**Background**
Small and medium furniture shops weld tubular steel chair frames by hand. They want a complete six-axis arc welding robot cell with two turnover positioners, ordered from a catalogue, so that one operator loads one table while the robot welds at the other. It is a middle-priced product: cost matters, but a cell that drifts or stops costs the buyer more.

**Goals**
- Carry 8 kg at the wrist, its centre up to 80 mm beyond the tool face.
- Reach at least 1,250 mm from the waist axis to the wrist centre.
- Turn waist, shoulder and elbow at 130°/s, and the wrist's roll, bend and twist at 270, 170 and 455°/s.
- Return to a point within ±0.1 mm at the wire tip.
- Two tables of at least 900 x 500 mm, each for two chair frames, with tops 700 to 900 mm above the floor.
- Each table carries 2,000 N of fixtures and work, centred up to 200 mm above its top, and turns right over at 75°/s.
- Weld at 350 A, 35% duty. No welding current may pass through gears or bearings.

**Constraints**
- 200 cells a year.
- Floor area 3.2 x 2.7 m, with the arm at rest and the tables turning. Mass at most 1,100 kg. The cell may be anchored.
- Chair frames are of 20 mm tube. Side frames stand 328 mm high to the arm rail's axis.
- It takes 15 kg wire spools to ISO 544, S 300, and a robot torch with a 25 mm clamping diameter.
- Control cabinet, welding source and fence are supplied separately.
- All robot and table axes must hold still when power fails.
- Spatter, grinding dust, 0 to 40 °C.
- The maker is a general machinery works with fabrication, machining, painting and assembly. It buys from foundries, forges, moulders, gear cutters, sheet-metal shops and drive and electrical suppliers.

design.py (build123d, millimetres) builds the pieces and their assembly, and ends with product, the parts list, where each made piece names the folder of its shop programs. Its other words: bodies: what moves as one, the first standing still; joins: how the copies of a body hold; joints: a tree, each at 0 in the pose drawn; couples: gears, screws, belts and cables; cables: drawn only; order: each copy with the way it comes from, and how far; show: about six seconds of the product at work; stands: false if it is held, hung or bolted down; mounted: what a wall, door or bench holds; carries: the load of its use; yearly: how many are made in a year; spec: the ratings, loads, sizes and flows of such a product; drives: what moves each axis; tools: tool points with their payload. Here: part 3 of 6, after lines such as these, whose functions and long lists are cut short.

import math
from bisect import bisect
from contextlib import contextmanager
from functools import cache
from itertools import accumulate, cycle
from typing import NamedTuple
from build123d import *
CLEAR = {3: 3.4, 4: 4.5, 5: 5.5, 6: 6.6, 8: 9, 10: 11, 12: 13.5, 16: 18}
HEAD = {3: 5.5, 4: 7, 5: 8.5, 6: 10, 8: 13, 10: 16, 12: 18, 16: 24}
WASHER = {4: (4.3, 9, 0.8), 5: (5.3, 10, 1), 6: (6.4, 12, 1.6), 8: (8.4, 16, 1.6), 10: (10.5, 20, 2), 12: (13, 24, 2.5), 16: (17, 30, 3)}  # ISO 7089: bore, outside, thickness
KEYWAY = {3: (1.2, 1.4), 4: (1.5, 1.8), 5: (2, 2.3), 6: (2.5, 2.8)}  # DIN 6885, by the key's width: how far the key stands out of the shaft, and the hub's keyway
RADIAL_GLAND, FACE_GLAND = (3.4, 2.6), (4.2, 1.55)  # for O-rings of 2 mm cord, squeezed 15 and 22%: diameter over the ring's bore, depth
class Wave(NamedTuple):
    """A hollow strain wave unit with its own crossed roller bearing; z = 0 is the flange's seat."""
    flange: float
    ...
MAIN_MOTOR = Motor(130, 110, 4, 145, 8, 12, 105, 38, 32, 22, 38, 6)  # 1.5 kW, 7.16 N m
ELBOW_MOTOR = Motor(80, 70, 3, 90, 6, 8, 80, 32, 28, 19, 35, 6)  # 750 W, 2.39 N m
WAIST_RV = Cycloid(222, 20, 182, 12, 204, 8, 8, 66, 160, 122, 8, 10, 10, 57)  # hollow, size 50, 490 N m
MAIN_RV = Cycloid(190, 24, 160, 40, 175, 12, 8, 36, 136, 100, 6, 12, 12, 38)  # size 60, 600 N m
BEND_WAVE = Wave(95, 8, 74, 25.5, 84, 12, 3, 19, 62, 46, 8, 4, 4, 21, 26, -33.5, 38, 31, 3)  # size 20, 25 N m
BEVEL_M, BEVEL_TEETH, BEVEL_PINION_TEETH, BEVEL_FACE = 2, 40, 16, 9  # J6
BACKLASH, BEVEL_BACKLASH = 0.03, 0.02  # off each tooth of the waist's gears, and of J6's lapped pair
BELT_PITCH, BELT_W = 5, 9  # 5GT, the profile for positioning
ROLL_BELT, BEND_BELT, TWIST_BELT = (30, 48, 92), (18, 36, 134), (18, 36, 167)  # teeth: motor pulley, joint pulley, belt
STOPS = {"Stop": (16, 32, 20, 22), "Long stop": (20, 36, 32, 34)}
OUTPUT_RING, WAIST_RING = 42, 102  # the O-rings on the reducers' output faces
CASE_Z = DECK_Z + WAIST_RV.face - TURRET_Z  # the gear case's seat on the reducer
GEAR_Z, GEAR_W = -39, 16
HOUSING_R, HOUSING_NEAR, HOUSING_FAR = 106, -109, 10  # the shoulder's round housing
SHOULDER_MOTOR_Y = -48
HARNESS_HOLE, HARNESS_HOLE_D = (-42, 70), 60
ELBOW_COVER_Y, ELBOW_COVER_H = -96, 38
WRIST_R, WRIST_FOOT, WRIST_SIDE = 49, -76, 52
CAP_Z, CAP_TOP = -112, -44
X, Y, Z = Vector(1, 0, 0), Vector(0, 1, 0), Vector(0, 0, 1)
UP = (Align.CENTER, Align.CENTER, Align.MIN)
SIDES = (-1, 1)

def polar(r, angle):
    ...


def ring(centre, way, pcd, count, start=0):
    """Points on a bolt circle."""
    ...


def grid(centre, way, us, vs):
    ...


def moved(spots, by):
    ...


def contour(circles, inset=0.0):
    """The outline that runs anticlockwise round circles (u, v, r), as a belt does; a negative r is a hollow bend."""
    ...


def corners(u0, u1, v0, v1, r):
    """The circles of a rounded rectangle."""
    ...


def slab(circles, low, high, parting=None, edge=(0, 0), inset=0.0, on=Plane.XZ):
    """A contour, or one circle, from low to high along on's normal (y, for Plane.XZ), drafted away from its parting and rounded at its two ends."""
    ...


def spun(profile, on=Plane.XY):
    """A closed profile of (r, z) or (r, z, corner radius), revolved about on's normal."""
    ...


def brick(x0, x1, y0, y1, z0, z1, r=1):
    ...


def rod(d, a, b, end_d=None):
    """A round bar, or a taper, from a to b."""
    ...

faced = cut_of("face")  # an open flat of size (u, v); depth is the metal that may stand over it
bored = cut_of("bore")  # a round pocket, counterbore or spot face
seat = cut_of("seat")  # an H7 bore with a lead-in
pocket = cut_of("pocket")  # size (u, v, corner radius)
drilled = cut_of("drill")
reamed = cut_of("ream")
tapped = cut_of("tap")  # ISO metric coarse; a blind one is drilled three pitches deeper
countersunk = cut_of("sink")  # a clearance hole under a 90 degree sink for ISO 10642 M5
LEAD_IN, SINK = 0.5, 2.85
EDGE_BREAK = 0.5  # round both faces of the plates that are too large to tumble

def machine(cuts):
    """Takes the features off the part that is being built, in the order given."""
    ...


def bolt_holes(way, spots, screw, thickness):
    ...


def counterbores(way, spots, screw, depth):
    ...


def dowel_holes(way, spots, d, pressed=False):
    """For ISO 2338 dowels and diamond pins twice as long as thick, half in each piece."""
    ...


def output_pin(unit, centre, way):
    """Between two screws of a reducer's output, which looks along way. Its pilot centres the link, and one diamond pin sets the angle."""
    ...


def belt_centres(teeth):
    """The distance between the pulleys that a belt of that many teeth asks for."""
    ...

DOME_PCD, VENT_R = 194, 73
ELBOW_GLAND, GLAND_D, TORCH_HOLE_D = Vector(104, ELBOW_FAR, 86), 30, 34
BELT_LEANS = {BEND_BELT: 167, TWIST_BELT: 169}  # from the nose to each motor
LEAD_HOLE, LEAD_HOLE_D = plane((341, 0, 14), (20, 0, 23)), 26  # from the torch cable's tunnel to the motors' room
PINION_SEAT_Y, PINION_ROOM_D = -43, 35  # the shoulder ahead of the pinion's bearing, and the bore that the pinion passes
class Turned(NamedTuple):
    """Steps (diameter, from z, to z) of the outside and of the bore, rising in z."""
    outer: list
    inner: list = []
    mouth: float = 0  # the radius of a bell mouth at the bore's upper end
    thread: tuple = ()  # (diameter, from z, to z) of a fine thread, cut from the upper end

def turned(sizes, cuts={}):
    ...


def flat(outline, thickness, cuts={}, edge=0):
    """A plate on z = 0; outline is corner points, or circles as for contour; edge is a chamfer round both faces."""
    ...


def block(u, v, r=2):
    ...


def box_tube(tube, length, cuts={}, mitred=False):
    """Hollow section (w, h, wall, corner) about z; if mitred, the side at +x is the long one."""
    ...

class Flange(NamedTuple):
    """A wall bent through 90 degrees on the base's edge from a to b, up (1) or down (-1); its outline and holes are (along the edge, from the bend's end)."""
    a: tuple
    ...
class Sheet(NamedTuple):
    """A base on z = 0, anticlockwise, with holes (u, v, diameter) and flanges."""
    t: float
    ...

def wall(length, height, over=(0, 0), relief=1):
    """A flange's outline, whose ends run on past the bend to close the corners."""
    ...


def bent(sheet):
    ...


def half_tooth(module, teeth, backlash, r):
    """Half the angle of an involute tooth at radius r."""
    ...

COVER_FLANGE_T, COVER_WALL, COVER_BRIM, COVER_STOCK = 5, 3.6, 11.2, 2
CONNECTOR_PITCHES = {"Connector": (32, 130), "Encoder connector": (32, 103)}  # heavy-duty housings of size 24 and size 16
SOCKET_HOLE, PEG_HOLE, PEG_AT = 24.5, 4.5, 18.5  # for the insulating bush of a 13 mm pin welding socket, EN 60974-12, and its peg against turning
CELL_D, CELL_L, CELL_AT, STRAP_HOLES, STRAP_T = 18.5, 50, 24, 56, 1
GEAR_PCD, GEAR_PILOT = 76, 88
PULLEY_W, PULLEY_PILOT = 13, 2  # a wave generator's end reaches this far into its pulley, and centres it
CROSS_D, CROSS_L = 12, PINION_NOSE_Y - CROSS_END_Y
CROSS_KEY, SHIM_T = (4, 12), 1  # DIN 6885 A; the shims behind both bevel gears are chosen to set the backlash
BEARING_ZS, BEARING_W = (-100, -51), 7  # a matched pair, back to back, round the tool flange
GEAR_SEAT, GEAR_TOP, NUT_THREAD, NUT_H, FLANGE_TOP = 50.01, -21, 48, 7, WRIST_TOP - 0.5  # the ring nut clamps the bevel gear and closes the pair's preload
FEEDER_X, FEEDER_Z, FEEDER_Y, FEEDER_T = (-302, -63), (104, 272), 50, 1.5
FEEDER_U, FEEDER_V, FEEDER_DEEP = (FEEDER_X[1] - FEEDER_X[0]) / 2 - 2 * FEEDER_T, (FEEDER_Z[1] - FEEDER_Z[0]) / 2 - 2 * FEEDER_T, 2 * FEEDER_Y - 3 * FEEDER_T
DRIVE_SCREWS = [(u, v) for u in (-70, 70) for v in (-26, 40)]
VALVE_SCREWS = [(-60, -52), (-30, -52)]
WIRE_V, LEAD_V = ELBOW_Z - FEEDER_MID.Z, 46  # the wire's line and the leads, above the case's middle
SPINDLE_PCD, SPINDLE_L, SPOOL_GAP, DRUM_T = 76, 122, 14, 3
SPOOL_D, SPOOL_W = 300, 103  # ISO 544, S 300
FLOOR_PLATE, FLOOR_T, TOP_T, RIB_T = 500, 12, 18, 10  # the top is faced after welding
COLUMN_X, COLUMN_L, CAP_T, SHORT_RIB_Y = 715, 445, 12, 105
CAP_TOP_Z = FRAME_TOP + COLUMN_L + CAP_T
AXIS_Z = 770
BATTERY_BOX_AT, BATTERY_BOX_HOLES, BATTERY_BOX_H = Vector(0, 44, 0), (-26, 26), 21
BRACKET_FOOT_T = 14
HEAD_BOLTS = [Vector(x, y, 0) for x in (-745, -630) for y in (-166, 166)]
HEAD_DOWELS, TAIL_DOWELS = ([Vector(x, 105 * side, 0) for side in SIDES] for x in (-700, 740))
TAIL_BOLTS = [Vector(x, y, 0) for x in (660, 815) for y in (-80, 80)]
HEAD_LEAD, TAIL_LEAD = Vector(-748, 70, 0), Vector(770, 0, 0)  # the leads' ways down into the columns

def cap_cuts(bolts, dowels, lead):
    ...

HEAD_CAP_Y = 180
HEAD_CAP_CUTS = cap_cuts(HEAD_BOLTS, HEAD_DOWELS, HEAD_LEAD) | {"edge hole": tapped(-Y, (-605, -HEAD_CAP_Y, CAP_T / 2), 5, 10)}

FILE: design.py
TAIL_CAP_CUTS = cap_cuts(TAIL_BOLTS, TAIL_DOWELS, TAIL_LEAD)


@cache
def make_head_cap():
    return flat(corners(-868, -563, -HEAD_CAP_Y, HEAD_CAP_Y, 2), CAP_T, HEAD_CAP_CUTS, EDGE_BREAK)


@cache
def make_tail_cap():
    return flat(corners(560, 865, -150, 150, 2), CAP_T, TAIL_CAP_CUTS, EDGE_BREAK)


# ================================================================ headstock and tailstock
FACE_X, FACE_T, FACE_D = 529, 22, 260
HUB_X = FACE_X + FACE_T - 2  # where each faceplate is bolted on
HEAD_WALL_X, HEAD_WALL_T, TAIL_WALL_X, TAIL_WALL_T = -HUB_X - MAIN_RV.face, 23, 590, 20
WALL_FOOT = CAP_TOP_Z + BRACKET_FOOT_T - AXIS_Z  # the walls' lower edges, from the axis
SHEET_T = 2
HEAD_COVER, TAIL_COVER = (-872, -556, 140, 665, 887), (914, 564, 131, 630, 845)  # closed end, open end, half width, foot, top
HEAD_WALL_Y, HEAD_WALL_TOP, GUSSET_Y = HEAD_COVER[2] - SHEET_T - 0.3, HEAD_COVER[4] - SHEET_T - AXIS_Z, HEAD_COVER[2] + 2
ADAPTOR_T = SHOULDER_MOTOR_Y - HOUSING_NEAR - HEAD_WALL_T
INDEX_AT = Vector(0, -110, 0)  # an 8 pin goes through faceplate and head wall at the table's zero, where its encoder is set
HEAD_COVER_SCREWS = (50, 90)  # above the axis, on the far side
HEAD_WALL_HOLES = {
    "reducer screws": tapped(Z, ring((0, 0, HEAD_WALL_T), Z, MAIN_RV.pcd, MAIN_RV.holes, 15), 8, HEAD_WALL_T, True),
    "adaptor screws": tapped(Z, ring((0, 0, HEAD_WALL_T), Z, MAIN_RV.pcd, 4), 8, HEAD_WALL_T, True),
    "tooling holes": drilled(Z, grid((0, 0, HEAD_WALL_T), Z, (-115, 115), (-70, 70)), 9, HEAD_WALL_T, True),
    "index hole": reamed(Z, INDEX_AT + Z * HEAD_WALL_T, 8, HEAD_WALL_T, True),
    "cover screws": tapped(X, [(HEAD_WALL_Y, v, HEAD_WALL_T / 2) for v in HEAD_COVER_SCREWS], 5, 12),
}
HEAD_WALL_CUTS = {"reducer seat": seat(Z, (0, 0, HEAD_WALL_T), MAIN_RV.body + 0.04, HEAD_WALL_T, True)}
ADAPTOR_SEAT = MAIN_RV.depth + 1 - HEAD_WALL_T

MOTOR_ADAPTOR = Turned([(196, 0, ADAPTOR_T)], [
    (MAIN_RV.body + RADIAL_GLAND[0], 0, RADIAL_GLAND[1]), (MAIN_RV.body + 0.04, RADIAL_GLAND[1], ADAPTOR_SEAT), (52, ADAPTOR_SEAT, ADAPTOR_SEAT + 7),
    (42, ADAPTOR_SEAT + 7, ADAPTOR_T - 5), (MAIN_MOTOR.pilot + 0.04, ADAPTOR_T - 5, ADAPTOR_T)])
MOTOR_ADAPTOR_CUTS = {
    "motor screws": tapped(Z, ring((0, 0, ADAPTOR_T), Z, MAIN_MOTOR.pcd, 4, 45), 8, 13),
    "screws": bolt_holes(Z, ring((0, 0, ADAPTOR_T), Z, MAIN_RV.pcd, 4), 8, ADAPTOR_T),
    "grease vent": tapped(Z, (0, -VENT_R, ADAPTOR_T), 8, ADAPTOR_T - ADAPTOR_SEAT, True),
}
FACE_RING_Z = 2 + FACE_GLAND[1]
FACEPLATE = Turned([(FACE_D, 0, FACE_T)], [(MAIN_RV.output + 0.04, 0, 2), (OUTPUT_RING + FACE_GLAND[0], 2, FACE_RING_Z), (8.5, FACE_RING_Z, FACE_T)])
FACE_SCREWS, FACE_SINK = ring((0, 0, FACE_T), Z, MAIN_RV.out_pcd, MAIN_RV.out_holes), 7  # their heads are earthed, and stay 9 clear of the live table
FACEPLATE_SINKS = {"counterbores": counterbores(Z, FACE_SCREWS, MAIN_RV.out_screw, FACE_SINK)}
FACEPLATE_CUTS = {
    "screws": bolt_holes(Z, moved(FACE_SCREWS, -Z * FACE_SINK), MAIN_RV.out_screw, FACE_T - FACE_SINK - 2),
    "grease port": tapped(Z, (0, 0, FACE_T), 10, FACE_T - FACE_RING_Z, True),
    "output pin": dowel_holes(-Z, output_pin(MAIN_RV, (0, 0, 2), Z), MAIN_RV.dowel),
    "index hole": reamed(Z, INDEX_AT + Z * FACE_T, 8, FACE_T, True),
}
TAIL_PILOT_T, TAIL_HUB_D, TAIL_HUB_T, TAIL_D, TAIL_L = 4, 124, 18, 40, 150  # the hub is live: behind its pilot it is turned down, 11 clear of the cover
TAIL_WALL_TOP = TAIL_COVER[4] - SHEET_T - AXIS_Z  # the cover rests on it
TAIL_SHAFT = Turned([(MAIN_RV.output, 0, TAIL_PILOT_T), (TAIL_HUB_D, TAIL_PILOT_T, TAIL_HUB_T), (TAIL_D - 0.02, TAIL_HUB_T, TAIL_L)])
TAIL_SHAFT_CUTS = {"screws": tapped(-Z, ring((0, 0, 0), -Z, MAIN_RV.out_pcd, MAIN_RV.out_holes), 12, TAIL_HUB_T, True)}
BEARING_PITCH, BRUSH_X = 102, 682  # a UCF208 flange bearing
LINER_T = 2  # liners and bushes insulate the table from the head's ledge, and the tail's bearing from its wall, so that the brush alone takes the welding current
TAIL_WALL_CUTS = {"shaft": drilled(Z, (0, 0, TAIL_WALL_T), 56, TAIL_WALL_T, True), "bolts": tapped(Z, grid((0, 0, TAIL_WALL_T), Z, *[(-BEARING_PITCH / 2, BEARING_PITCH / 2)] * 2), 12, TAIL_WALL_T, True)}
TAIL_FOOT_Y, TAIL_COVER_SCREWS = TAIL_COVER[2] - SHEET_T - 0.3, (605, 830)


def foot_cuts(bolts, dowels, lead):
    up = Z * BRACKET_FOOT_T
    return {"bolts": drilled(Z, moved(bolts, up), 15, BRACKET_FOOT_T, True), "dowels": reamed(Z, moved(dowels, up), 8, BRACKET_FOOT_T, True), "lead": drilled(Z, lead + up, 30, BRACKET_FOOT_T, True)}


HEAD_FOOT_CUTS = foot_cuts(HEAD_BOLTS, HEAD_DOWELS, HEAD_LEAD)
TAIL_FOOT_CUTS = foot_cuts(TAIL_BOLTS, TAIL_DOWELS, TAIL_LEAD) | {
    "brush screws": tapped(Z, grid((BRUSH_X, 0, BRACKET_FOOT_T), Z, (0,), (-26, 26)), 6, BRACKET_FOOT_T, True),
    **{f"cover screws {side}": tapped(Y * side, [(x, side * TAIL_FOOT_Y, 9) for x in TAIL_COVER_SCREWS], 5, 12) for side in SIDES}}


@cache
def make_head_foot():
    return flat(corners(-778, HEAD_WALL_X + 8, -HEAD_CAP_Y, HEAD_CAP_Y, 2), BRACKET_FOOT_T, HEAD_FOOT_CUTS)


@cache
def head_wall_blank():
    wide = GUSSET_Y + RIB_T + 3
    side = [(wide, WALL_FOOT), (wide, 0), (HEAD_WALL_Y, 0), (HEAD_WALL_Y - 3, HEAD_WALL_TOP - 3, 3)]
    return flat([*side, *[(-u, *rest) for u, *rest in side[::-1]]], HEAD_WALL_T, {"rough bore": drilled(Z, (0, 0, HEAD_WALL_T), MAIN_RV.body - 6, HEAD_WALL_T, True)})


@cache
def make_head_wall():
    with BuildPart() as piece:
        add(head_wall_blank())
        machine(HEAD_WALL_HOLES | HEAD_WALL_CUTS)
    return piece.part


@cache
def make_bracket_gusset():
    return flat([(0, 0), (155, 0), (155, 6), (8, -WALL_FOOT - 4), (0, -WALL_FOOT - 4)], RIB_T)


@cache
def make_motor_adaptor():
    return turned(MOTOR_ADAPTOR, MOTOR_ADAPTOR_CUTS)


@cache
def make_tail_foot():
    return flat(corners(575, 855, -TAIL_FOOT_Y, TAIL_FOOT_Y, 2), BRACKET_FOOT_T, TAIL_FOOT_CUTS)


@cache
def make_tail_wall():
    return flat([(-122, WALL_FOOT), (122, WALL_FOOT), (114, TAIL_WALL_TOP - 8, 8), (-114, TAIL_WALL_TOP - 8, 8)], TAIL_WALL_T, TAIL_WALL_CUTS)


@cache
def make_bearing_liner():
    return flat(block(130, 130, 14), LINER_T, {name: drilled(Z, [(s.X, s.Y, LINER_T) for s in cut.spots], cut.size + 1, LINER_T, True) for name, cut in TAIL_WALL_CUTS.items()})


@cache
def make_tail_shaft():
    return turned(TAIL_SHAFT, TAIL_SHAFT_CUTS)


@cache
def make_faceplate():
    return turned(FACEPLATE, FACEPLATE_SINKS | FACEPLATE_CUTS)


def hood(sizes, far_holes, near_holes, notch=None):
    """A cover's top, from its open end along x, with two sides and the closed end bent down; holes and notch are (from the open end, height)."""
    closed, opening, half, foot, top = sizes
    length, half, deep = abs(closed - opening) - 2 * SHEET_T, half - 2 * SHEET_T, top - foot - 2 * SHEET_T
    down = lambda z: top - 2 * SHEET_T - z
    side = wall(length, deep, (0, 2 * SHEET_T))
    if notch:
        side[-1:] = [(notch[0], deep), (notch[0], down(notch[1])), (0, down(notch[1]))]
    base = [(0, -half), (length, -half), (length, half), (0, half)]
    return Sheet(SHEET_T, SHEET_T, base, [], [
        Flange(base[1], base[2], -1, wall(2 * half, deep, (SHEET_T - 0.3,) * 2)),
        Flange(base[0], base[1], -1, side, [(s, down(z), CLEAR[5]) for s, z in far_holes]),
        Flange(base[2], base[3], -1, [(length - s, h) for s, h in side[::-1]], [(length - s, down(z), CLEAR[5]) for s, z in near_holes])])


HEAD_HOOD = hood(HEAD_COVER, [(HEAD_COVER[1] - HEAD_WALL_X + HEAD_WALL_T / 2, AXIS_Z + v) for v in HEAD_COVER_SCREWS], [], (HEAD_COVER[1] - HEAD_WALL_X + HEAD_WALL_T + 8, AXIS_Z + 2))
TAIL_HOOD = hood(TAIL_COVER, *[[(x - TAIL_COVER[1], CAP_TOP_Z + 9) for x in TAIL_COVER_SCREWS]] * 2)


@cache
def make_head_cover():
    return bent(HEAD_HOOD)


@cache
def make_tail_cover():
    return bent(TAIL_HOOD)


# ================================================================ table, from the middle of its top
TABLE_Z, TABLE_L, TABLE_W, TABLE_T, TABLE_TUBE = 802, 1030, 560, 10, (40, 80, 4, 6)
TABLE_SCREWS = grid((0, 0, 0), Z, [103 * k for k in range(-4, 5)], [side * (TABLE_W - TABLE_TUBE[0]) / 2 for side in SIDES])
PAD_T, LEDGE_T, LEDGE_W, LEDGE_L, LEDGE_BOLTS = 11, 14, 64, 250, (-90, 0, 90)
TABLE_END_X = (TABLE_L - TABLE_TUBE[0]) / 2
TABLE_RAIL_CUTS = {"plate screws": bolt_holes(Y, [(0, TABLE_TUBE[1] / 2, s.X) for s in TABLE_SCREWS[::2]], 8, TABLE_TUBE[2])}
STRIP, STRIP_L = (25, 10), 930  # inside each rail, for the plate's screws
STRIP_CUTS = {"plate screws": tapped(Y, [(0, STRIP[1] / 2, s.X) for s in TABLE_SCREWS[::2]], 8, STRIP[1], True)}
LEDGE_DOWELS, LEDGE_DOWEL_D = (-55, 55), 12  # they place the table: of laminate at the head, of steel at the tail
INSULATING_DOWEL = Turned([(LEDGE_DOWEL_D + 0.03, 0, 2 * LEDGE_DOWEL_D)])
PAD_MID, LEDGE_MID = Vector(0, 0, PAD_T), Vector(TABLE_END_X - FACE_X + LEDGE_W / 2, 0, LEDGE_T)
TABLE_PAD_CUTS = {"bolts": tapped(Z, grid(PAD_MID, Z, (0,), LEDGE_BOLTS), 10, PAD_T, True), "dowels": reamed(Z, grid(PAD_MID, Z, (0,), LEDGE_DOWELS), LEDGE_DOWEL_D, PAD_T, True)}
LEDGE_CUTS = {"bolts": drilled(Z, grid(LEDGE_MID, Z, (0,), LEDGE_BOLTS), 14, LEDGE_T, True), "dowels": reamed(Z, grid(LEDGE_MID, Z, (0,), LEDGE_DOWELS), LEDGE_DOWEL_D, LEDGE_T, True)}
# With the table turned over, key and grease gun reach the faceplate's plug through the end tube
TABLE_END_CUTS = {"grease way": drilled(X, (TABLE_TUBE[0] / 2, AXIS_Z - TABLE_Z + TABLE_T + TABLE_TUBE[1] / 2, 0), 22, TABLE_TUBE[0], True)}

# Each fixture stands at (x, y), turned by an angle; its cross arm is on its -y side.
FRONT_FIXTURES, REAR_FIXTURES = [Pos(side * 250, 10) * Rot(0, 0, side * 17.5) for side in SIDES], [Pos(x, 0) * Rot(0, 0, 180) for x in (-235, 225)]
POST, POST_FOOT, POST_FOOT_T, POST_CAP_T, POST_L, REAR_POST_L = (40, 40, 3, 5), (190, 90), 12, 10, 323, 280
POST_BOLTS = grid((0, 0, POST_FOOT_T), Z, (-70, 70), (-28, 28))
ARM_PAD, ARM_PAD_T, CROSS_ARM_Z, CROSS_ARM_T = (50, 76), 12, 228, 12
CROSS_ARM_Y = -POST[1] / 2 - ARM_PAD_T
WORK_D, WORK_H = 20, 20  # a chair's tube, and the height of its axis in a locator
WORK_Y = CROSS_ARM_Y - CROSS_ARM_T - WORK_H  # the plane of a chair's side frame
FRONT_SEATS, REAR_SEATS = [Vector(x, -70) for x in (-228, 228)], [Vector(x, WORK_Y) for x in (-261, 127)]
SEAT_T, SEAT_SCREWS = 8, ring((0, 0, 0), Z, 30, 2, 90)


def table_cuts(fixtures, seats):
    at = lambda spots: [(place * Pos(s.X, s.Y, TABLE_T)).position for place in fixtures for s in spots]
    return {"screws": bolt_holes(Z, moved(TABLE_SCREWS, Z * TABLE_T), 8, TABLE_T), "post bolts": tapped(Z, at(POST_BOLTS), 10, TABLE_T, True),
            "seat screws": tapped(Z, at([spot + screw for spot in seats for screw in SEAT_SCREWS]), 5, TABLE_T, True)}


FRONT_TABLE_CUTS, REAR_TABLE_CUTS = table_cuts(FRONT_FIXTURES, FRONT_SEATS), table_cuts(REAR_FIXTURES, REAR_SEATS)


@cache
def make_table_rail():
    return box_tube(TABLE_TUBE, TABLE_L, TABLE_RAIL_CUTS, True)


@cache
def make_tapping_strip():
    with BuildPart() as strip:
        Box(*STRIP, STRIP_L)
        machine(STRIP_CUTS)
    return strip.part


@cache
def make_table_end():
    return box_tube(TABLE_TUBE, TABLE_W, TABLE_END_CUTS, True)


@cache
def make_table_pad():
    return flat(block(TABLE_TUBE[0] - 10, LEDGE_L - 20), PAD_T, TABLE_PAD_CUTS)


@cache
def make_ledge_liner():
    """Of laminate at the head; at the tail, where the current passes, a steel shim."""
    holes = {d: bolt_holes(Z, grid((0, 0, LINER_T), Z, (0,), spots), d, LINER_T) for d, spots in ((10, LEDGE_BOLTS), (LEDGE_DOWEL_D, LEDGE_DOWELS))}
    return flat(block(TABLE_TUBE[0], LEDGE_L - 10), LINER_T, holes)


@cache
def make_insulating_dowel():
    return turned(INSULATING_DOWEL)


@cache
def make_ledge():
    return flat(block(LEDGE_W, LEDGE_L, 1), LEDGE_T, LEDGE_CUTS)


@cache
def make_front_table_plate():
    return flat(block(TABLE_L, TABLE_W), TABLE_T, FRONT_TABLE_CUTS, EDGE_BREAK)


@cache
def make_rear_table_plate():
    return flat(block(TABLE_L, TABLE_W), TABLE_T, REAR_TABLE_CUTS, EDGE_BREAK)


# ================================================================ fixtures
CLAMP_HOLES, CLAMP_REACH = [(u, v) for u in (-11, 11) for v in (-11, 11)], 42  # of a toggle clamp, whose spindle lies along its +x
REST_T, RISER_T, RISER_Y = 10, 15, 120
FRONT_ARM, REAR_ARM = (-235, 235), (-228, 162)
RAIL_XS, STOP_DOWEL = (-181, 147), 8  # the ends of a chair's arm rail, and the pin that it is pushed against
CLAMP_PAD_T = WORK_H - WORK_D / 2  # lifts a clamp as far as a locator lifts the work
LOCATOR_X, LOCATOR_T, LEG_XS = 213, 25, (-196, 130)  # LEG_XS: where the rear arm meets the two legs
FRONT_ARM_CLAMPS = [Pos(side * (LOCATOR_X - CLAMP_REACH), 0, CROSS_ARM_T) * Rot(0, 0, 90 - 90 * side) for side in SIDES]
REAR_ARM_CLAMPS = [Pos(x - side * CLAMP_REACH, 0, CROSS_ARM_T) * Rot(0, 0, 90 - 90 * side) for x, side in zip(LEG_XS, SIDES)]
REAR_CLAMP = Pos(51, WORK_Y + CLAMP_REACH, REST_T) * Rot(0, 0, -90)
SEAT_HOLE, GLIDE_D = CLEAR[6], 12  # a leg's round foot stands in the cone of its seat
GLIDE_Z = SEAT_T - SINK - SEAT_HOLE / 2 + GLIDE_D / math.sqrt(2)
FRONT_LOCATORS = [Pos(side * LOCATOR_X, 0, CROSS_ARM_T) for side in SIDES]
REAR_LOCATORS = [Pos(x, 0, CROSS_ARM_T) * Rot(0, 0, math.degrees(math.atan2(foot.X - x, CROSS_ARM_Z - GLIDE_Z))) for x, foot in zip(LEG_XS, REAR_SEATS)]
RAIL_LOCATORS = [Pos(x, WORK_Y, REST_T) * Rot(0, 0, 90) for x in (-12, 96)]


def clamp_holes(places):
    return [(place * Pos(*hole)).position for place in places for hole in CLAMP_HOLES]


POST_FOOT_CUTS = {"bolts": bolt_holes(Z, POST_BOLTS, 10, POST_FOOT_T)}
REST_SCREWS = grid((0, 0, REST_T), Z, (0,), (-10, 10))
REAR_CAP_CUTS = {"rest screws": tapped(Z, REST_SCREWS, 8, POST_CAP_T, True)}
FRONT_CAP_CUTS = REAR_CAP_CUTS | {"riser screws": tapped(Z, clamp_holes([Pos(0, RISER_Y, POST_CAP_T)]), 5, POST_CAP_T, True)}
ARM_BOLTS = [(u, v) for u in (-11, 11) for v in (-22, 22)]
ARM_PAD_CUTS = {"bolts": tapped(Z, [(u, v, ARM_PAD_T) for u, v in ARM_BOLTS], 10, ARM_PAD_T, True)}
LOCATOR_SCREWS = (-16, 16)


def locator_holes(places, thickness):
    return {"locator screws": bolt_holes(Z, [(place * Pos(u, 0)).position for place in places for u in LOCATOR_SCREWS], 5, thickness)}


def arm_cuts(clamps):
    return {"bolts": bolt_holes(Z, [(u, v, CROSS_ARM_T) for u, v in ARM_BOLTS], 10, CROSS_ARM_T), "clamp screws": tapped(Z, clamp_holes(clamps), 5, CROSS_ARM_T, True)}


FRONT_ARM_CUTS = arm_cuts(FRONT_ARM_CLAMPS) | locator_holes(FRONT_LOCATORS, CROSS_ARM_T)
REAR_ARM_CUTS = arm_cuts(REAR_ARM_CLAMPS) | locator_holes(REAR_LOCATORS, CROSS_ARM_T)
FRONT_REST_CUTS = {"screws": bolt_holes(Z, REST_SCREWS, 8, REST_T), "stops": tapped(Z, grid((0, 0, REST_T), Z, (-166, 166), (0,)), 6, REST_T, True)}
REAR_REST_CUTS = {"screws": bolt_holes(Z, REST_SCREWS, 8, REST_T), "clamp screws": tapped(Z, clamp_holes([REAR_CLAMP]), 5, REST_T, True),
                  "end stop": reamed(Z, (RAIL_XS[1] + STOP_DOWEL / 2, WORK_Y, REST_T), STOP_DOWEL, REST_T, True)} | locator_holes(RAIL_LOCATORS, REST_T)
CLAMP_PAD_CUTS = {"screws": bolt_holes(Z, clamp_holes([Pos(0, 0, CLAMP_PAD_T)]), 5, CLAMP_PAD_T)}
RISER_CUTS = {"screws": bolt_holes(Z, clamp_holes([Pos(0, 0, RISER_T)]), 5, RISER_T)}
LOCATOR_CUTS = {"screws": tapped(-Y, [(u, 0, LOCATOR_T / 2) for u in LOCATOR_SCREWS], 5, 11)}
LEG_SEAT = Turned([(46, 0, SEAT_T)])
LEG_SEAT_CUTS = {"cone": countersunk(Z, (0, 0, SEAT_T), SEAT_HOLE, SEAT_T, True), "screws": countersunk(Z, moved(SEAT_SCREWS, Z * SEAT_T), CLEAR[5], SEAT_T, True)}


@cache
def make_post_foot():
    return flat(block(*POST_FOOT), POST_FOOT_T, POST_FOOT_CUTS)


@cache
def make_front_post():
    return box_tube(POST, POST_L)


@cache
def make_rear_post():
    return box_tube(POST, REAR_POST_L)


@cache
def make_front_cap():
    return flat(corners(-24, 24, -24, RISER_Y + 24, 2), POST_CAP_T, FRONT_CAP_CUTS)


@cache
def make_rear_cap():
    return flat(block(48, 48), POST_CAP_T, REAR_CAP_CUTS)


@cache
def make_arm_pad():
    return flat(block(*ARM_PAD), ARM_PAD_T, ARM_PAD_CUTS)


def cross_arm(ends, cuts):
    outline = [(ends[1], -21), (ends[1], 21), (47, 21), (26, 42), (-26, 42), (-47, 21), (ends[0], 21), (ends[0], -21), (-47, -21), (-26, -42), (26, -42), (47, -21)]
    return flat(outline, CROSS_ARM_T, cuts)


@cache
def make_front_cross_arm():
    return cross_arm(FRONT_ARM, FRONT_ARM_CUTS)


@cache
def make_rear_cross_arm():
    return cross_arm(REAR_ARM, REAR_ARM_CUTS)


@cache
def make_front_rest():
    return flat(block(364, 40), REST_T, FRONT_REST_CUTS)


@cache
def make_rear_rest():
    """A finger reaches round the chair's leg to the end stop."""
    finger = [(x, WORK_Y + y) for x, y in ((110, -24), (110, 14), (143, 14), (143, -8), (160, -8), (160, 32))]
    return flat([(-26, 20), (-26, WORK_Y - 24), *finger, (110, 20)], REST_T, REAR_REST_CUTS)


@cache
def make_clamp_pad():
    return flat(block(34, 34, 3), CLAMP_PAD_T, CLAMP_PAD_CUTS)


@cache
def make_clamp_riser():
    """Carries a clamp, and under its spindle the chair's cross stay."""
    return flat(corners(-24, 24, -24, CLAMP_REACH + 14, 2), RISER_T, RISER_CUTS)


@cache
def make_locator():
    """A 90 degree vee for a chair's tube."""
    apex = WORK_H - WORK_D / math.sqrt(2)
    return flat([(-22, 0), (22, 0), (22, 22), (22 - apex, 22), (0, apex + 2 * math.sqrt(2), -2), (apex - 22, 22), (-22, 22)], LOCATOR_T, LOCATOR_CUTS)


@cache
def make_leg_seat():
    return turned(LEG_SEAT, LEG_SEAT_CUTS)


# ================================================================ standard fasteners, bearings and seals
KEY_AF = {3: 2.5, 4: 3, 5: 4, 6: 5, 8: 6, 10: 8, 12: 10, 16: 14}  # ISO 4762
BUTTON = {4: 7.6, 5: 9.5, 10: 17.5}  # ISO 7380 heads
NUT = {6: (10, 5.2), 16: (24, 8), 20: (30, 10)}  # across flats, height: ISO 4032 M6, ISO 4035 M16 x 1.5 and M20 x 1.5


def hexagon(across, z):
    return Face(Wire.make_polygon([(*polar(across / math.sqrt(3), 60 * k), z) for k in range(6)]))


def tube(bore, outside, low, high):
    return spun([(bore / 2, low), (outside / 2, low), (outside / 2, high), (bore / 2, high)])


def socketed(d, length, head, key, depth):
    """A shank under the head's profile, with a hexagon socket in the top."""
    with BuildPart() as screw:
        add(spun([(0, -length), (0.43 * d, -length), (d / 2, 0.07 * d - length), (d / 2, 0), *head, (0, head[-1][1])]))
        extrude(hexagon(key, head[-1][1]), amount=depth, dir=-Z, mode=Mode.SUBTRACT)
    return screw.part


@cache
def make_screw(d, length):
    return socketed(d, length, [(HEAD[d] / 2, 0), (HEAD[d] / 2, 0.9 * d), (HEAD[d] / 2 - 0.1 * d, d)], KEY_AF[d], 0.55 * d)


@cache
def make_button_screw(d, length):
    r = BUTTON[d] / 2
    return socketed(d, length, [(r, 0), (r, 0.08 * d), (0.9 * r, 0.22 * d), (0.41 * r, 0.55 * d)], 0.6 * d, 0.33 * d)


@cache
def make_sunk_screw(d, length):
    with BuildPart() as screw:
        add(spun([(0, -length), (0.43 * d, -length), (d / 2, 0.07 * d - length), (d / 2, -0.62 * d), (1.12 * d, 0), (0, 0)]))
        extrude(hexagon(0.6 * d, 0), amount=0.44 * d, dir=-Z, mode=Mode.SUBTRACT)
    return screw.part


@cache
def make_set_screw(d, length):
    return socketed(d, length, [(0.4 * d, 0)], d / 2, 0.39 * length)


@cache
def make_washer(d):
    return tube(*WASHER[d][:2], 0, WASHER[d][2])


@cache
def make_nut(d):
    with BuildPart() as nut:
        extrude(hexagon(NUT[d][0], 0), amount=NUT[d][1], dir=Z)
        Cylinder(d / 2, NUT[d][1], align=UP, mode=Mode.SUBTRACT)
    return nut.part


@cache
def make_dowel(d, length):
    return spun([(0, 0), (0.4 * d, 0), (d / 2, 0.1 * d), (d / 2, length - 0.1 * d), (0.4 * d, length), (0, length)])


DIAMOND_FIT = 0.02  # the p6 shank is so much over its hole, and the f7 head so much under


@cache
def make_diamond_pin(d, length):
    """A round shank, and a head that bears on two narrow lands and is free along x."""
    shank, head, land = d + DIAMOND_FIT, d - DIAMOND_FIT, d / 6
    with BuildPart() as pin:
        with BuildSketch(Plane.XY.offset(length / 2)):
            Circle(head / 2)
            Polygon((0.4 * d, 0), (land / 2, head / 2), (-land / 2, head / 2), (-0.4 * d, 0), (-land / 2, -head / 2), (land / 2, -head / 2), mode=Mode.INTERSECT)
        extrude(amount=length / 2)
        Cylinder(shank / 2, length / 2, align=UP)
        add(make_dowel(shank, length), mode=Mode.INTERSECT)
    return pin.part


@cache
def make_inner_ring(d, outside, w):
    return tube(d, d + 0.32 * (outside - d), 0, w)


@cache
def make_outer_ring(d, outside, w):
    """With its balls and shields."""
    inner, land = (d + 0.32 * (outside - d) + 0.1) / 2, (outside - 0.32 * (outside - d)) / 2
    return spun([(inner, 0.3), (land, 0.3), (land, 0), (outside / 2, 0), (outside / 2, w), (land, w), (land, w - 0.3), (inner, w - 0.3)])


@cache
def make_shaft_seal(d, outside, w):
    """DIN 3760 type A, its rubber rim 0.2 over the bore; the grease is at +z."""
    case = [(0.93, 0), (1, 0.1), (1, 0.9), (0.93, 1), (0.76, 1), (0.72, 0.28)]
    lip = [(0.3, 0.28), (0.36, 0.88), (0.23, 0.95), (0, 0.72), (0.22, 0)]
    return spun([(d / 2 + a * (outside + 0.2 - d) / 2, b * w) for a, b in case] + [(d / 2 + a * w, b * w) for a, b in lip])


@cache
def make_o_ring(bore):
    return Solid.make_torus(bore / 2 + 1, 1)


@cache
def make_stop_buffer(stop):
    pin, _, outside, height = STOPS[stop]
    return tube(pin - 0.5, outside, 0, height)


BUSH_FLANGE = 5  # of glass-epoxy, which bears 400 MPa and keeps a screw's preload: under a heavy washer that is about 80
HEAVY_WASHER = {10: (10.5, 25, 4), 12: (13, 30, 6)}  # DIN 7349: bore, outside, thickness


@cache
def make_heavy_washer(d):
    return tube(*HEAVY_WASHER[d][:2], 0, HEAVY_WASHER[d][2])


@cache
def make_insulating_bush(d, length):
    return turned(Turned([(d + 3.8, -length, 0), (HEAVY_WASHER[d][1] + 2, 0, BUSH_FLANGE)], [(d + 0.2, -length, BUSH_FLANGE)]))


@cache
def make_shim(bore, outside):
    return tube(bore + 0.1, outside, 0, SHIM_T)


@cache
def make_parallel_key():
    with BuildPart() as key:
        with BuildSketch():
            SlotOverall(*CROSS_KEY[::-1])
        extrude(amount=CROSS_KEY[0])
        chamfer(key.edges().group_by(Axis.Z)[0] + key.edges().group_by(Axis.Z)[-1], 0.2)
    return key.part


def hub_keyway(shaft, key, low, high):
    return brick(0, shaft / 2 + KEYWAY[key][1], -key / 2 - 0.01, key / 2 + 0.01, low, high, 0.1)


def machined(solids, cuts={}, hollows=[]):
    """A bought part: its solids as one, less its hollows and holes."""
    with BuildPart() as piece:
        add(solids)
        if hollows:
            add(hollows, mode=Mode.SUBTRACT)
        machine(cuts)
    return piece.part


# ================================================================ servo motors: z = 0 is the flange's face, the plugs are at +x
def motor_frame(motor, low, high):
    """A square whose corners are cut back for the screws."""
    half = motor.frame / 2
    flat_end = (motor.pcd / 2 - HEAD[motor.screw] / 2 - 1) * math.sqrt(2) - half
    points = [Vector(half, side * flat_end).rotate(Axis.Z, 90 * k) for k in range(4) for side in SIDES]
    return slab([(p.X, p.Y, 0) for p in points], low, high, on=Plane.XY)


def plug_at(motor, encoder):
    """The middle of the outer face of the power and brake plug, or of the encoder's."""
    back = motor.stator + (motor.brake + motor.encoder / 2 if encoder else -0.15 * motor.frame)
    return Vector((0.45 if encoder else 0.6) * motor.frame + 1, motor.frame * (-0.07 if encoder else 0.07), -back)


def plug(motor, encoder):
    at, half = plug_at(motor, encoder), 0.06 * motor.frame + 2
    return brick(0.25 * motor.frame, at.X, at.Y - half, at.Y + half, at.Z - half, at.Z + half)


def rotor_profile(motor, gap):
    core, shaft, tail = 0.24 * motor.frame + 10 * gap, motor.shaft / 2 + gap, motor.stator + motor.brake + motor.encoder / 2 + gap
    front, back = motor.flange + motor.gearhead + 6 - gap, motor.stator - 8 + gap
    return spun([(0, -tail), (shaft, -tail), (shaft, -back), (core, -back), (core, -front), (shaft, -front), (shaft, motor.shaft_l - 0.5), (shaft - 0.5, motor.shaft_l), (0, motor.shaft_l)])


def rotor_cuts(motor):
    return {"end": tapped(Z, (0, 0, motor.shaft_l), 6, 16)} if motor in (MAIN_MOTOR, ELBOW_MOTOR) else {}


@cache
def make_stator(motor):
    half = motor.frame / 2
    flange = brick(-half, half, -half, half, -motor.flange, 0).intersect(tube(0, motor.pcd + 2.5 * motor.screw, -motor.flange, 0)).solid()
    holes = {"screws": bolt_holes(Z, ring((0, 0, 0), Z, motor.pcd, 4, 45), motor.screw, motor.flange)}
    return machined([flange, tube(0, motor.pilot, 0, motor.pilot_h), motor_frame(motor, -motor.stator, -motor.flange), plug(motor, False)], holes, [rotor_profile(motor, 0.03)])


@cache
def make_rotor(motor):
    """With its DIN 6885 key."""
    r = motor.shaft / 2
    return machined([rotor_profile(motor, 0), brick(r - 1.8, r + KEYWAY[motor.key][0], -motor.key / 2, motor.key / 2, min(12, motor.shaft_l - 18), motor.shaft_l - 2, 0.2)], rotor_cuts(motor))


@cache
def make_brake(motor):
    return machined([motor_frame(motor, -motor.stator - motor.brake, -motor.stator)], hollows=[rotor_profile(motor, 0.03)])


@cache
def make_encoder(motor):
    top, r = -motor.stator - motor.brake, 0.33 * motor.frame
    return machined([spun([(0, top - motor.encoder), (r, top - motor.encoder, 3), (r, top), (0, top)]), plug(motor, True)], hollows=[rotor_profile(motor, 0.03)])


# ================================================================ reducers
def output_profile(unit, gap):
    """The output with the race of its main bearing; a strain wave unit's stops short of the rear wall."""
    r, back = unit.output / 2 + gap, -unit.depth + (8 - gap if isinstance(unit, Wave) else 0)
    bore = 0 if gap else unit.shaft / 2 + 0.05 if isinstance(unit, Wave) else unit.bore / 2
    return spun([(bore, back), (r, back), (r, -4 - gap), (r + 3, -4 - gap), (r + 3, 4 + gap), (r, 4 + gap), (r, unit.face - 0.5), (r - 0.5, unit.face), (bore, unit.face)])


def output_cuts(unit):
    return {"screws": tapped(Z, ring((0, 0, unit.face), Z, unit.out_pcd, unit.out_holes), unit.out_screw, 2.5 * unit.out_screw),
            "pin": dowel_holes(Z, output_pin(unit, (0, 0, unit.face), Z), unit.dowel, True)}


def case_screws(unit):
    return ring((0, 0, unit.flange_t), Z, unit.pcd, unit.holes, 180 / unit.holes * (unit != BEND_WAVE))


@cache
def make_reducer_case(unit):
    nose = unit.output + (6 if unit == BEND_WAVE else 12)
    outside = turned(Turned([(unit.body, -unit.depth, 0), (unit.flange, 0, unit.flange_t), (nose, unit.flange_t, unit.face - 5)]))
    hollows = [output_profile(unit, 0.05)] + ([wave_profile(unit, 0.05)] if isinstance(unit, Wave) else [])
    return machined([outside], {"screws": bolt_holes(Z, case_screws(unit), unit.screw, unit.flange_t)}, hollows)


@cache
def make_reducer_output(unit):
    return machined([output_profile(unit, 0)], output_cuts(unit))


def wave_profile(unit, gap):
    bore, r, rear = unit.bore / 2 * (not gap), unit.shaft / 2 + gap, -unit.depth
    return spun([(bore, unit.end), (unit.end_d / 2, unit.end), (unit.end_d / 2, rear - 1), (r, rear - 1), (r, rear + 4 - gap), (r + 4, rear + 4 - gap),
                 (r + 4, rear + 7 + gap), (r, rear + 7 + gap), (r, unit.face - 1), (bore, unit.face - 1)])


def wave_cuts(unit):
    return {"pulley screws": tapped(-Z, ring((0, 0, unit.end), -Z, unit.end_pcd, 6), unit.end_screw, -unit.end - unit.depth - 1, True)}


@cache
def make_wave_generator(unit):
    return machined([wave_profile(unit, 0)], wave_cuts(unit))


INPUT_START, INPUT_END = 6, 25  # an input gear begins this far from its motor's face and ends this far beyond the shaft


@cache
def make_input_gear(unit, motor):
    """In the motor's coordinates."""
    sleeve = turned(Turned([(unit.bore - 3, INPUT_START, motor.shaft_l + INPUT_END)], [(motor.shaft + 0.02, INPUT_START, motor.shaft_l), (CLEAR[6], motor.shaft_l, motor.shaft_l + INPUT_END)]))
    return machined([sleeve], hollows=[hub_keyway(motor.shaft, motor.key, 0, motor.shaft_l)])


CENTRE_TOP = CASE_Z - GEAR_Z - 2
CENTRE_CUTS = {"gear screws": tapped(-Z, ring((0, 0, CENTRE_TOP), -Z, GEAR_PCD, 6), 5, -CENTRE_TOP - WAIST_RV.depth - 1, True)}


@cache
def make_centre_shaft():
    return turned(Turned([(GEAR_PILOT, CENTRE_TOP, -WAIST_RV.depth - 1), (WAIST_RV.bore - 0.1, -WAIST_RV.depth - 1, 40)], [(53, CENTRE_TOP, 40)]), CENTRE_CUTS)


# ================================================================ belts, pulleys and bevel gears
# Pulleys and bevel gears are stock parts that their seller bores, keys and drills to order; they are listed as bought
BELT_BACK, BELT_LAND, BELT_TOOTH, GROOVE = 1.17, 0.57, ((0.7, 1.94), (1.55, 0)), ((1, 2.16), (1.75, 0))  # 5GT: (half width, depth)
PULLEY_HUB, HUB_WALL = 8, 7


def belt_path(teeth):
    """Both pitch radii, the angle by which the runs lean, and their length."""
    r1, r2 = (n * BELT_PITCH / math.tau for n in teeth[:2])
    lean = math.asin((r1 - r2) / belt_centres(teeth))
    return r1, r2, lean, belt_centres(teeth) * math.cos(lean)


def pulley_turns(teeth):
    """The angles at which the two pulleys take the belt's teeth."""
    r1, r2, lean, run = belt_path(teeth)
    return [math.degrees(math.pi / 2 - lean + s) for s in (BELT_PITCH / 2 / r1, (run - BELT_PITCH / 2) / r2)]


@cache
def make_belt(teeth):
    """From the motor's pulley at the origin to the joint's on +x."""
    (r1, r2, lean, run), centres = belt_path(teeth), belt_centres(teeth)

    def point(s, h):
        for x, r, start, wrap, r_next in ((0, r1, math.pi / 2 - lean, math.pi - 2 * lean, r2), (centres, r2, lean - math.pi / 2, math.pi + 2 * lean, r1)):
            if s < run:
                return x + (r + h) * math.cos(start) + s * math.sin(start), (r + h) * math.sin(start) - s * math.cos(start)
            if s < run + r_next * wrap:
                return centres - x + (r_next + h) * math.cos(start - (s - run) / r_next), (r_next + h) * math.sin(start - (s - run) / r_next)
            s -= run + r_next * wrap

    tooth = [(-u, depth) for u, depth in BELT_TOOTH[::-1]] + list(BELT_TOOTH)
    inside = Wire.make_polygon([point((k + 0.5) * BELT_PITCH + u, -BELT_LAND - depth) for k in range(teeth[2]) for u, depth in tooth])
    with BuildPart() as belt:
        extrude(Face(contour([(0, 0, r1 + BELT_BACK), (centres, 0, r2 + BELT_BACK)]), [inside]), amount=BELT_W / 2, dir=Z, both=True)
    return belt.part


def pulley(teeth, hubs, cuts, bore, key=0, sides=2):
    r = teeth * BELT_PITCH / math.tau - BELT_LAND
    groove = [(-u, depth) for u, depth in GROOVE[::-1]] + list(GROOVE)
    rim = [(*polar(r - depth, 360 * k / teeth + math.degrees(u / r)), 0) for k in range(teeth) for u, depth in groove]
    flanges = [tube(0, 2 * r + 5, z, z + 1.5) for z in (0, PULLEY_W - 1.5)[:sides]]
    return machined([slab(rim, 1.5, PULLEY_W - 1.5, on=Plane.XY), *flanges, *hubs], cuts, [tube(0, bore + 0.03, -PULLEY_HUB, PULLEY_W)] + ([hub_keyway(bore, key, -PULLEY_HUB, PULLEY_W)] if key else []))


def motor_pulley_cuts(motor):
    return {"set screw": tapped(X, (motor.shaft / 2 + HUB_WALL, 0, -PULLEY_HUB / 2), 4, HUB_WALL - KEYWAY[motor.key][0], True)}


@cache
def make_motor_pulley(teeth, motor):
    """Flanged at its hub only, so that it slides into its belt."""
    return pulley(teeth[0], [tube(0, motor.shaft + 2 * HUB_WALL, -PULLEY_HUB, 0)], motor_pulley_cuts(motor), motor.shaft, motor.key, 1)


PULLEY_GRIP = 8

@cache
def make_wave_pulley(teeth, unit):
    """Recessed for its wave generator; that of J5 also carries the cross shaft's outer bearing."""
    spots = ring((0, 0, PULLEY_W), Z, unit.end_pcd, 6)
    cuts = {"counterbores": bored(Z, spots, HEAD[unit.end_screw] + 0.8, PULLEY_W - PULLEY_GRIP), "screws": bolt_holes(Z, spots, unit.end_screw, PULLEY_W),
            "pilot": bored(-Z, (0, 0, 0), unit.end_d + 0.02, PULLEY_PILOT)}
    if unit == BEND_WAVE:
        return pulley(teeth[1], [], cuts | {"bearing": seat(Z, (0, 0, PULLEY_W), 20.99, 5)}, 18.5)
    return pulley(teeth[1], [], cuts, unit.bore)


TWIST_PULLEY_CUTS = {"key hole": drilled(X, (32, 0, PULLEY_W / 2), 4.5, 14), "set screw": tapped(X, (18, 0, PULLEY_W / 2), 4, 10.5, True)}


@cache
def make_twist_pulley():
    return pulley(TWIST_BELT[1], [tube(0, 14.5, -1, 0)], TWIST_PULLEY_CUTS, CROSS_D - 0.03, CROSS_KEY[0])


def bevel_gear(teeth, mate, hub):
    """Straight teeth under the apex at the origin; hub is the rest of the profile, from the heel round to the bore."""
    cone, r = math.atan2(teeth, mate), BEVEL_M * teeth / 2
    distance, virtual = r / math.sin(cone), teeth / math.cos(cone)
    toe, pitch = 1 - BEVEL_FACE / distance, BEVEL_M * virtual / 2
    heel = lambda h, t: Vector(r + h * math.cos(cone), t, h * math.sin(cone) - distance * math.cos(cone))
    flank = [polar(pitch + h * BEVEL_M, math.degrees(half_tooth(BEVEL_M, virtual, BEVEL_BACKLASH, pitch + h * BEVEL_M))) for h in (-1.5, -0.5, 0, 0.5, 1)]
    section = [heel(u - pitch, -v) for u, v in flank] + [heel(u - pitch, v) for u, v in flank[::-1]]
    tooth = Solid.make_loft([Wire.make_polygon([p * k for p in section]) for k in (toe + 0.005, 0.995)], ruled=True)
    root = heel(-1.25 * BEVEL_M, 0)
    body = spun([(hub[-1][0], root.Z * toe), (root.X * toe, root.Z * toe), (root.X, root.Z), *hub])
    return machined([body, *(tooth.rotate(Axis.Z, 360 * k / teeth) for k in range(teeth))])


@cache
def make_bevel_gear():
    """Recessed for the ring nut."""
    hub, bore, back = 29.5, (GEAR_SEAT - 0.02) / 2, CAP_TOP + SHIM_T
    gear = bevel_gear(BEVEL_TEETH, BEVEL_PINION_TEETH, [(37.4, -22.5), (hub, -26), (hub, back), (bore, back), (bore, GEAR_TOP), (hub, GEAR_TOP)])
    return machined([gear], hollows=[hub_keyway(GEAR_SEAT, CROSS_KEY[0], back, GEAR_TOP)])


PINION_BACK, PINION_TURN, PINION_HUB = SHIM_T - WRIST_SIDE, 180 / BEVEL_PINION_TEETH, 25.01


@cache
def make_bevel_pinion():
    """Its keyway lies in line with that of the pulley at the shaft's other end; its tips are topped at the heel, to pass its bearing's shoulder."""
    keyway = hub_keyway(CROSS_D, CROSS_KEY[0], PINION_BACK, 0).rotate(Axis.Z, 180 - BELT_LEANS[TWIST_BELT] - pulley_turns(TWIST_BELT)[1] - PINION_TURN)
    hub = [(14, -42), (14, PINION_BACK + BEARING_W), (PINION_HUB / 2, PINION_BACK + BEARING_W), (PINION_HUB / 2, PINION_BACK), (CROSS_D / 2 - 0.01, PINION_BACK)]
    return machined([bevel_gear(BEVEL_PINION_TEETH, BEVEL_TEETH, hub)], hollows=[keyway, tube(PINION_ROOM_D - 0.8, PINION_ROOM_D + 5, PINION_BACK, 0)])


# ================================================================ connectors, cells and fittings
@cache
def make_connector(name):
    pitch = CONNECTOR_PITCHES[name]
    end, holes = pitch[1] / 2, bolt_holes(Z, grid((0, 0, 4), Z, *[(-p / 2, p / 2) for p in pitch]), 4, 4)
    solids = [brick(-21.5, 21.5, -end - 5, end + 5, 0, 4, 4), brick(-21.5, 21.5, 6 - end, end - 6, 4, 29, 5), brick(-17, 17, 13 - end, end - 13, -14, 0, 4)]
    return machined(solids, {"screws": holes, "mouth": pocket(Z, (0, 0, 29), (35, pitch[1] - 20, 3), 16)})


@cache
def make_wing_socket():
    holes = bolt_holes(Z, grid((0, 0, 4), Z, (0,), (-29, 29)), 4, 4)
    return machined([brick(-14, 14, -36, 36, 0, 4, 5), slab(corners(-13, 13, -22, 22, 5), 4, 38, None, (0, 4), on=Plane.XY)], {"screws": holes})


FITTING_THREAD, FITTING_NOSE = 16, 22


def fitting(nose, bore, d=16):
    """A threaded stud under a hexagon, with the nose's profile above it."""
    with BuildPart() as piece:
        extrude(hexagon(d + 6, 0), amount=6, dir=Z)
        add(spun([(0, -FITTING_THREAD), (d / 2, -FITTING_THREAD), (d / 2, 6), *nose, (0, nose[-1][1])]))
        Cylinder(bore / 2, 400, mode=Mode.SUBTRACT)
    return piece.part


@cache
def make_bulkhead(d=16):
    return fitting([(d / 2 + 2, 6), (d / 2 + 2, FITTING_NOSE)], d - 6.5, d)


@cache
def make_drain_socket():
    return machined([make_bulkhead(), tube(0, 20, FITTING_NOSE, FITTING_NOSE + 3)])


# A socket that carries welding current stands in a pegged bush and a cupped washer, and nowhere touches its wall; z = 0 is the wall's face
SOCKET_FLANGE, SOCKET_STUD, SOCKET_BACK = 4, 24, 8


@cache
def make_weld_socket():
    return turned(Turned([(16, -SOCKET_STUD, SOCKET_FLANGE), (22, SOCKET_FLANGE, 32)]), {"bore": drilled(Z, (0, 0, 32), 13, 26)})


# The torch socket takes the current from a lug that a nut clamps on its collar, and the gas from a fitting in its tail.
# Only the wire comes from the drive, whose guide tube stands free in the tail, behind the wire's seal
LUG_Z, LUG_T, LUG_W, LUG_L, LUG_AXIS, LUG_TURN = 8, 4, 28, 48, 8, -40
TORCH_NOSE, TORCH_TAIL, POWER_PIN, GUIDE_TUBE_D = 30, 46, (9.5, 24), 4
UNION_Z, UNION_END = LUG_Z + LUG_T + NUT[16][1] + 1, TORCH_NOSE + 4
GAS_PORT = Vector(0, -6, -31)
TORCH_SOCKET_CUTS = {
    "pin": drilled(Z, Z * TORCH_NOSE, POWER_PIN[0], POWER_PIN[1] + 1),
    "gas way": drilled(Z, Z * TORCH_NOSE, 4, TORCH_NOSE - GAS_PORT.Z + 3),
    "wire seal": drilled(-Z, -Z * TORCH_TAIL, 1.2, TORCH_TAIL),
    "guide tube": drilled(-Z, -Z * TORCH_TAIL, GUIDE_TUBE_D + 2, 6),
    "gas flat": faced(-Y, GAS_PORT, (14, 13), 2),
    "gas port": tapped(-Y, GAS_PORT, 5, 5, True),
}
PUSH_INS = {"Gas fitting": (5, 3.5, 6, 1, 17), "Drain fitting": (10, 8, 10, 6, 26)}  # thread, its length, tube, neck, height


@cache
def make_torch_socket():
    body = turned(Turned([(14, -TORCH_TAIL, -SOCKET_STUD), (16, -SOCKET_STUD, TORCH_NOSE)]))
    return machined([body, Solid.extrude(hexagon(27, SOCKET_FLANGE), Z * (LUG_Z - SOCKET_FLANGE))], TORCH_SOCKET_CUTS)


@cache
def make_cable_lug():
    """DIN 46235, 16-50, with its barrel along x under a shrunk sleeve."""
    on_axis = lambda x: (x, 0, LUG_AXIS)
    solids = [slab([(0, 0, LUG_W / 2), (LUG_L / 2, 0, 6)], 0, LUG_T, on=Plane.XY), rod(17, on_axis(LUG_L / 2 - 2), on_axis(LUG_L))]
    return machined(solids, hollows=[tube(0, 17, 0, LUG_T), rod(14, on_axis(LUG_L - 6), on_axis(LUG_L))])


@cache
def make_torch_plug():
    """The torch cable's rear end: a union nut draws its sealed power pin into the socket."""
    with BuildPart() as piece:
        extrude(hexagon(22, UNION_Z), amount=UNION_END - UNION_Z, dir=Z)
        add(tube(0, 16, UNION_Z, TORCH_NOSE), mode=Mode.SUBTRACT)
        add(turned(Turned([(POWER_PIN[0] - 0.04, TORCH_NOSE - POWER_PIN[1], UNION_END)])))
        Hole(2)
    return piece.part


@cache
def make_push_in(name):
    d, length, hose, neck, height = PUSH_INS[name]
    with BuildPart() as piece:
        add(turned(Turned([(d, -length, 0), (d + 3, 0, height / 2)])))
        extrude(hexagon(round(1.7 * hose), neck), amount=height - neck, dir=Z)
        with Locations((0, 0, height)):
            CounterBoreHole(0.4 * d - 0.5, hose / 2, hose)
    return piece.part


@cache
def make_socket_bush(shroud=0):
    solids = [tube(16.1, 44, 0, SOCKET_FLANGE), tube(16.1, SOCKET_HOLE - 0.3, -6, 0), rod(PEG_HOLE - 0.3, (PEG_AT, 0, -4), (PEG_AT, 0, 0))]
    return machined(solids + ([tube(22.1, 30, SOCKET_FLANGE, shroud)] if shroud else []))


@cache
def make_socket_washer():
    return turned(Turned([(32, 0, SOCKET_BACK)], [(SOCKET_HOLE, 0, 5), (16.2, 5, SOCKET_BACK)]))


CONDUIT_D, BOOT_L = 9, 90


@cache
def make_conduit_end():
    return fitting([(10, 6), (10, 36), (6, BOOT_L)], CONDUIT_D + 0.4)


@cache
def make_grommet(hole):
    r = hole / 2
    return spun([(r - 1.8, -2), (r + 0.4, -2), (r + 1.2, 0), (r, 0), (r, FEEDER_T), (r + 2.5, FEEDER_T), (r + 2.5, FEEDER_T + 2), (r - 1.8, FEEDER_T + 2)])


@cache
def make_cell():
    return turned(Turned([(CELL_D, 0, CELL_L)]))


CELL_XS, HOLDER_FLOOR = [side * (CELL_D / 2 + 1) for side in SIDES], 1.5


@cache
def make_cell_holder():
    high, r, end = HOLDER_FLOOR + CELL_D, CELL_D / 2 + 0.05, CELL_L / 2 + 0.1
    beds = [slab([(x, HOLDER_FLOOR + r - 0.05, r), (x, high + 1, r)], -end, end) for x in CELL_XS]
    return machined([brick(-35, 35, -28, 28, 0, high, 3)], {"screws": bolt_holes(Z, grid((0, 0, high), Z, (-STRAP_HOLES / 2, STRAP_HOLES / 2), (0,)), 4, high)}, beds)


@cache
def make_battery_box():
    holes = bolt_holes(Z, grid((0, 0, 3), Z, BATTERY_BOX_HOLES, (0,)), 4, 3)
    return machined([brick(-31, 31, -11, 11, 0, 3, 3), brick(-20, 20, -11, 11, 3, BATTERY_BOX_H, 2)], {"screws": holes})


BUNDLE_D, TRUNK_D, PAIR_D = 29.5, 32, 16.5  # the harness in its clamps, on the arm and on either side of the waist; the feeder's two leads
TIE_SQUEEZE = 2.5


@cache
def make_cable_tie(d):
    """Drawn tight on a bundle of that diameter, whose sheaths give."""
    bore = d - TIE_SQUEEZE
    return machined([tube(bore, bore + 2.6, -2.4, 2.4), brick(bore / 2 + 0.5, bore / 2 + 6, -3.5, 3.5, -3.8, 3.8)])


CLAMP_BAND, CLAMP_LEGS = 3, 2.2  # the cushioned band; both legs together


@cache
def make_cable_clamp(d, hole):
    axis = d / 2 + CLAMP_BAND
    solids = [slab([(0, axis, axis)], -7.5, 7.5), brick(0, hole + 7, -7.5, 7.5, 0, CLAMP_LEGS, 3)]
    return machined(solids, {"screw": bolt_holes(Z, (hole, 0, CLAMP_LEGS), 6, CLAMP_LEGS)}, [slab([(0, axis, d / 2)], -8, 8)])


BUSHES = {  # bore, hole, length
    "Turret bush": (BUNDLE_D, HARNESS_HOLE_D, 20), "Cover bush": (BUNDLE_D, ELBOW_COVER_H - COVER_WALL, 18), "Elbow bush": (26, GLAND_D, 12),
    "Torch cable bush": (17, TORCH_HOLE_D, 12), "Forearm bush": (17, LEAD_HOLE_D, 22), "Vent plug": (2, 5.5, 6)}


@cache
def make_bush(bore, hole, length):
    return spun([(bore / 2, 0, 0.8), (hole / 2 + 0.4, 0), (hole / 2 + 0.4, length), (bore / 2, length, 0.8)])


@cache
def make_ring_terminal():
    return machined([tube(0, 12, 0, 1), brick(0, 14, -2.4, 2.4, 0, 1, 0.2), rod(5.6, (12.2, 0, 2.8), (18.4, 0, 2.8))], hollows=[tube(0, 6.4, 0, 1), rod(3.6, (12, 0, 2.8), (19, 0, 2.8))])


def pillar_cuts(d, length, stud):
    return {way.Z: tapped(way, (0, 0, z), d, min(12, length - 3)) for way, z in ((Z, length), (-Z, 0))[:1 if stud else 2]}


@cache
def make_pillar(d, length, stud=0):
    with BuildPart() as pillar:
        extrude(hexagon(HEAD[d], 0), amount=length, dir=Z)
        if stud:
            add(tube(0, d, -stud, 0))
        machine(pillar_cuts(d, length, stud))
    return pillar.part


# ================================================================ welding equipment
WIRE_Z, ROLL_D, ROLL_V = FEEDER_Y - FEEDER_T, 30, WIRE_V - 15.5  # in the case, from its back wall
DRIVE_CUTS = {"screws": tapped(-Z, [(u, v, 0) for u, v in DRIVE_SCREWS], 5, 12)}
VALVE_CUTS = {"screws": tapped(-Z, [(u, v, 0) for u, v in VALVE_SCREWS], 4, 10)}


def feed_roll_profile(gap):
    steps = [(8, 14), (8, 18), (5, 18), (5, WIRE_Z - 6), (ROLL_D / 2, WIRE_Z - 6), (ROLL_D / 2, WIRE_Z + 6)]
    return spun([(0, 14 - gap), *((r + gap, z + gap * (1 if k else -1)) for k, (r, z) in enumerate(steps)), (0, WIRE_Z + 6)], Plane((0, ROLL_V, 0)))


@cache
def make_wire_drive():
    guides = [brick(*ends, WIRE_V - 9, WIRE_V + 9, 30, WIRE_Z + 9) for ends in ((-76, -20), (20, 66))]
    idler = rod(ROLL_D, (0, 2 * WIRE_V - ROLL_V, 30), (0, 2 * WIRE_V - ROLL_V, WIRE_Z + 6))
    outlet = rod(GUIDE_TUBE_D, (60, WIRE_V, WIRE_Z), (FEEDER_U + 2 * FEEDER_T - TORCH_TAIL + 4, WIRE_V, WIRE_Z))  # leads the wire into the torch socket
    solids = [brick(-80, 80, -34, 48, 0, 32, 6), *guides, idler, outlet, rod(44, (30, 40, 70), (94, 40, 70)), brick(44, 76, 20, 46, 30, 60)]
    return machined(solids, DRIVE_CUTS, [feed_roll_profile(0.04), rod(2, (-90, WIRE_V, WIRE_Z), (110, WIRE_V, WIRE_Z))])


@cache
def make_feed_roll():
    return feed_roll_profile(0)


@cache
def make_gas_valve():
    (u0, v), (u1, _) = VALVE_SCREWS
    return machined([brick(u0 - 7, u1 + 7, v - 11, v + 11, 0, 22, 2), brick(u0 + 2, u1 - 2, v - 13, v + 13, 22, 56, 4)], VALVE_CUTS)


DRUM_R, DRUM_H = 160, 70  # clears a spool of 305, the largest that the standard allows


@cache
def make_spool():
    """A full spool to ISO 544, S 300."""
    r = SPOOL_D / 2
    return spun([(25.3, 0), (r, 0), (r, 5), (r - 12, 5), (r - 12, SPOOL_W - 5), (r, SPOOL_W - 5), (r, SPOOL_W), (25.3, SPOOL_W)])


def drum_shell(height, corner):
    return spun([(0, 0), (DRUM_R, 0, corner), (DRUM_R, height), (DRUM_R - DRUM_T, height), (DRUM_R - DRUM_T, DRUM_T, corner - DRUM_T), (0, DRUM_T)])


LID_H = 2 * DRUM_T + SPINDLE_L - DRUM_H


def wire_window(side, height):
    """The wire leaves the coil at a tangent, anywhere across its width."""
    return brick(DRUM_R - 40, DRUM_R + 2, *sorted((side * 25, side * 92)), height - 36, height + 1)
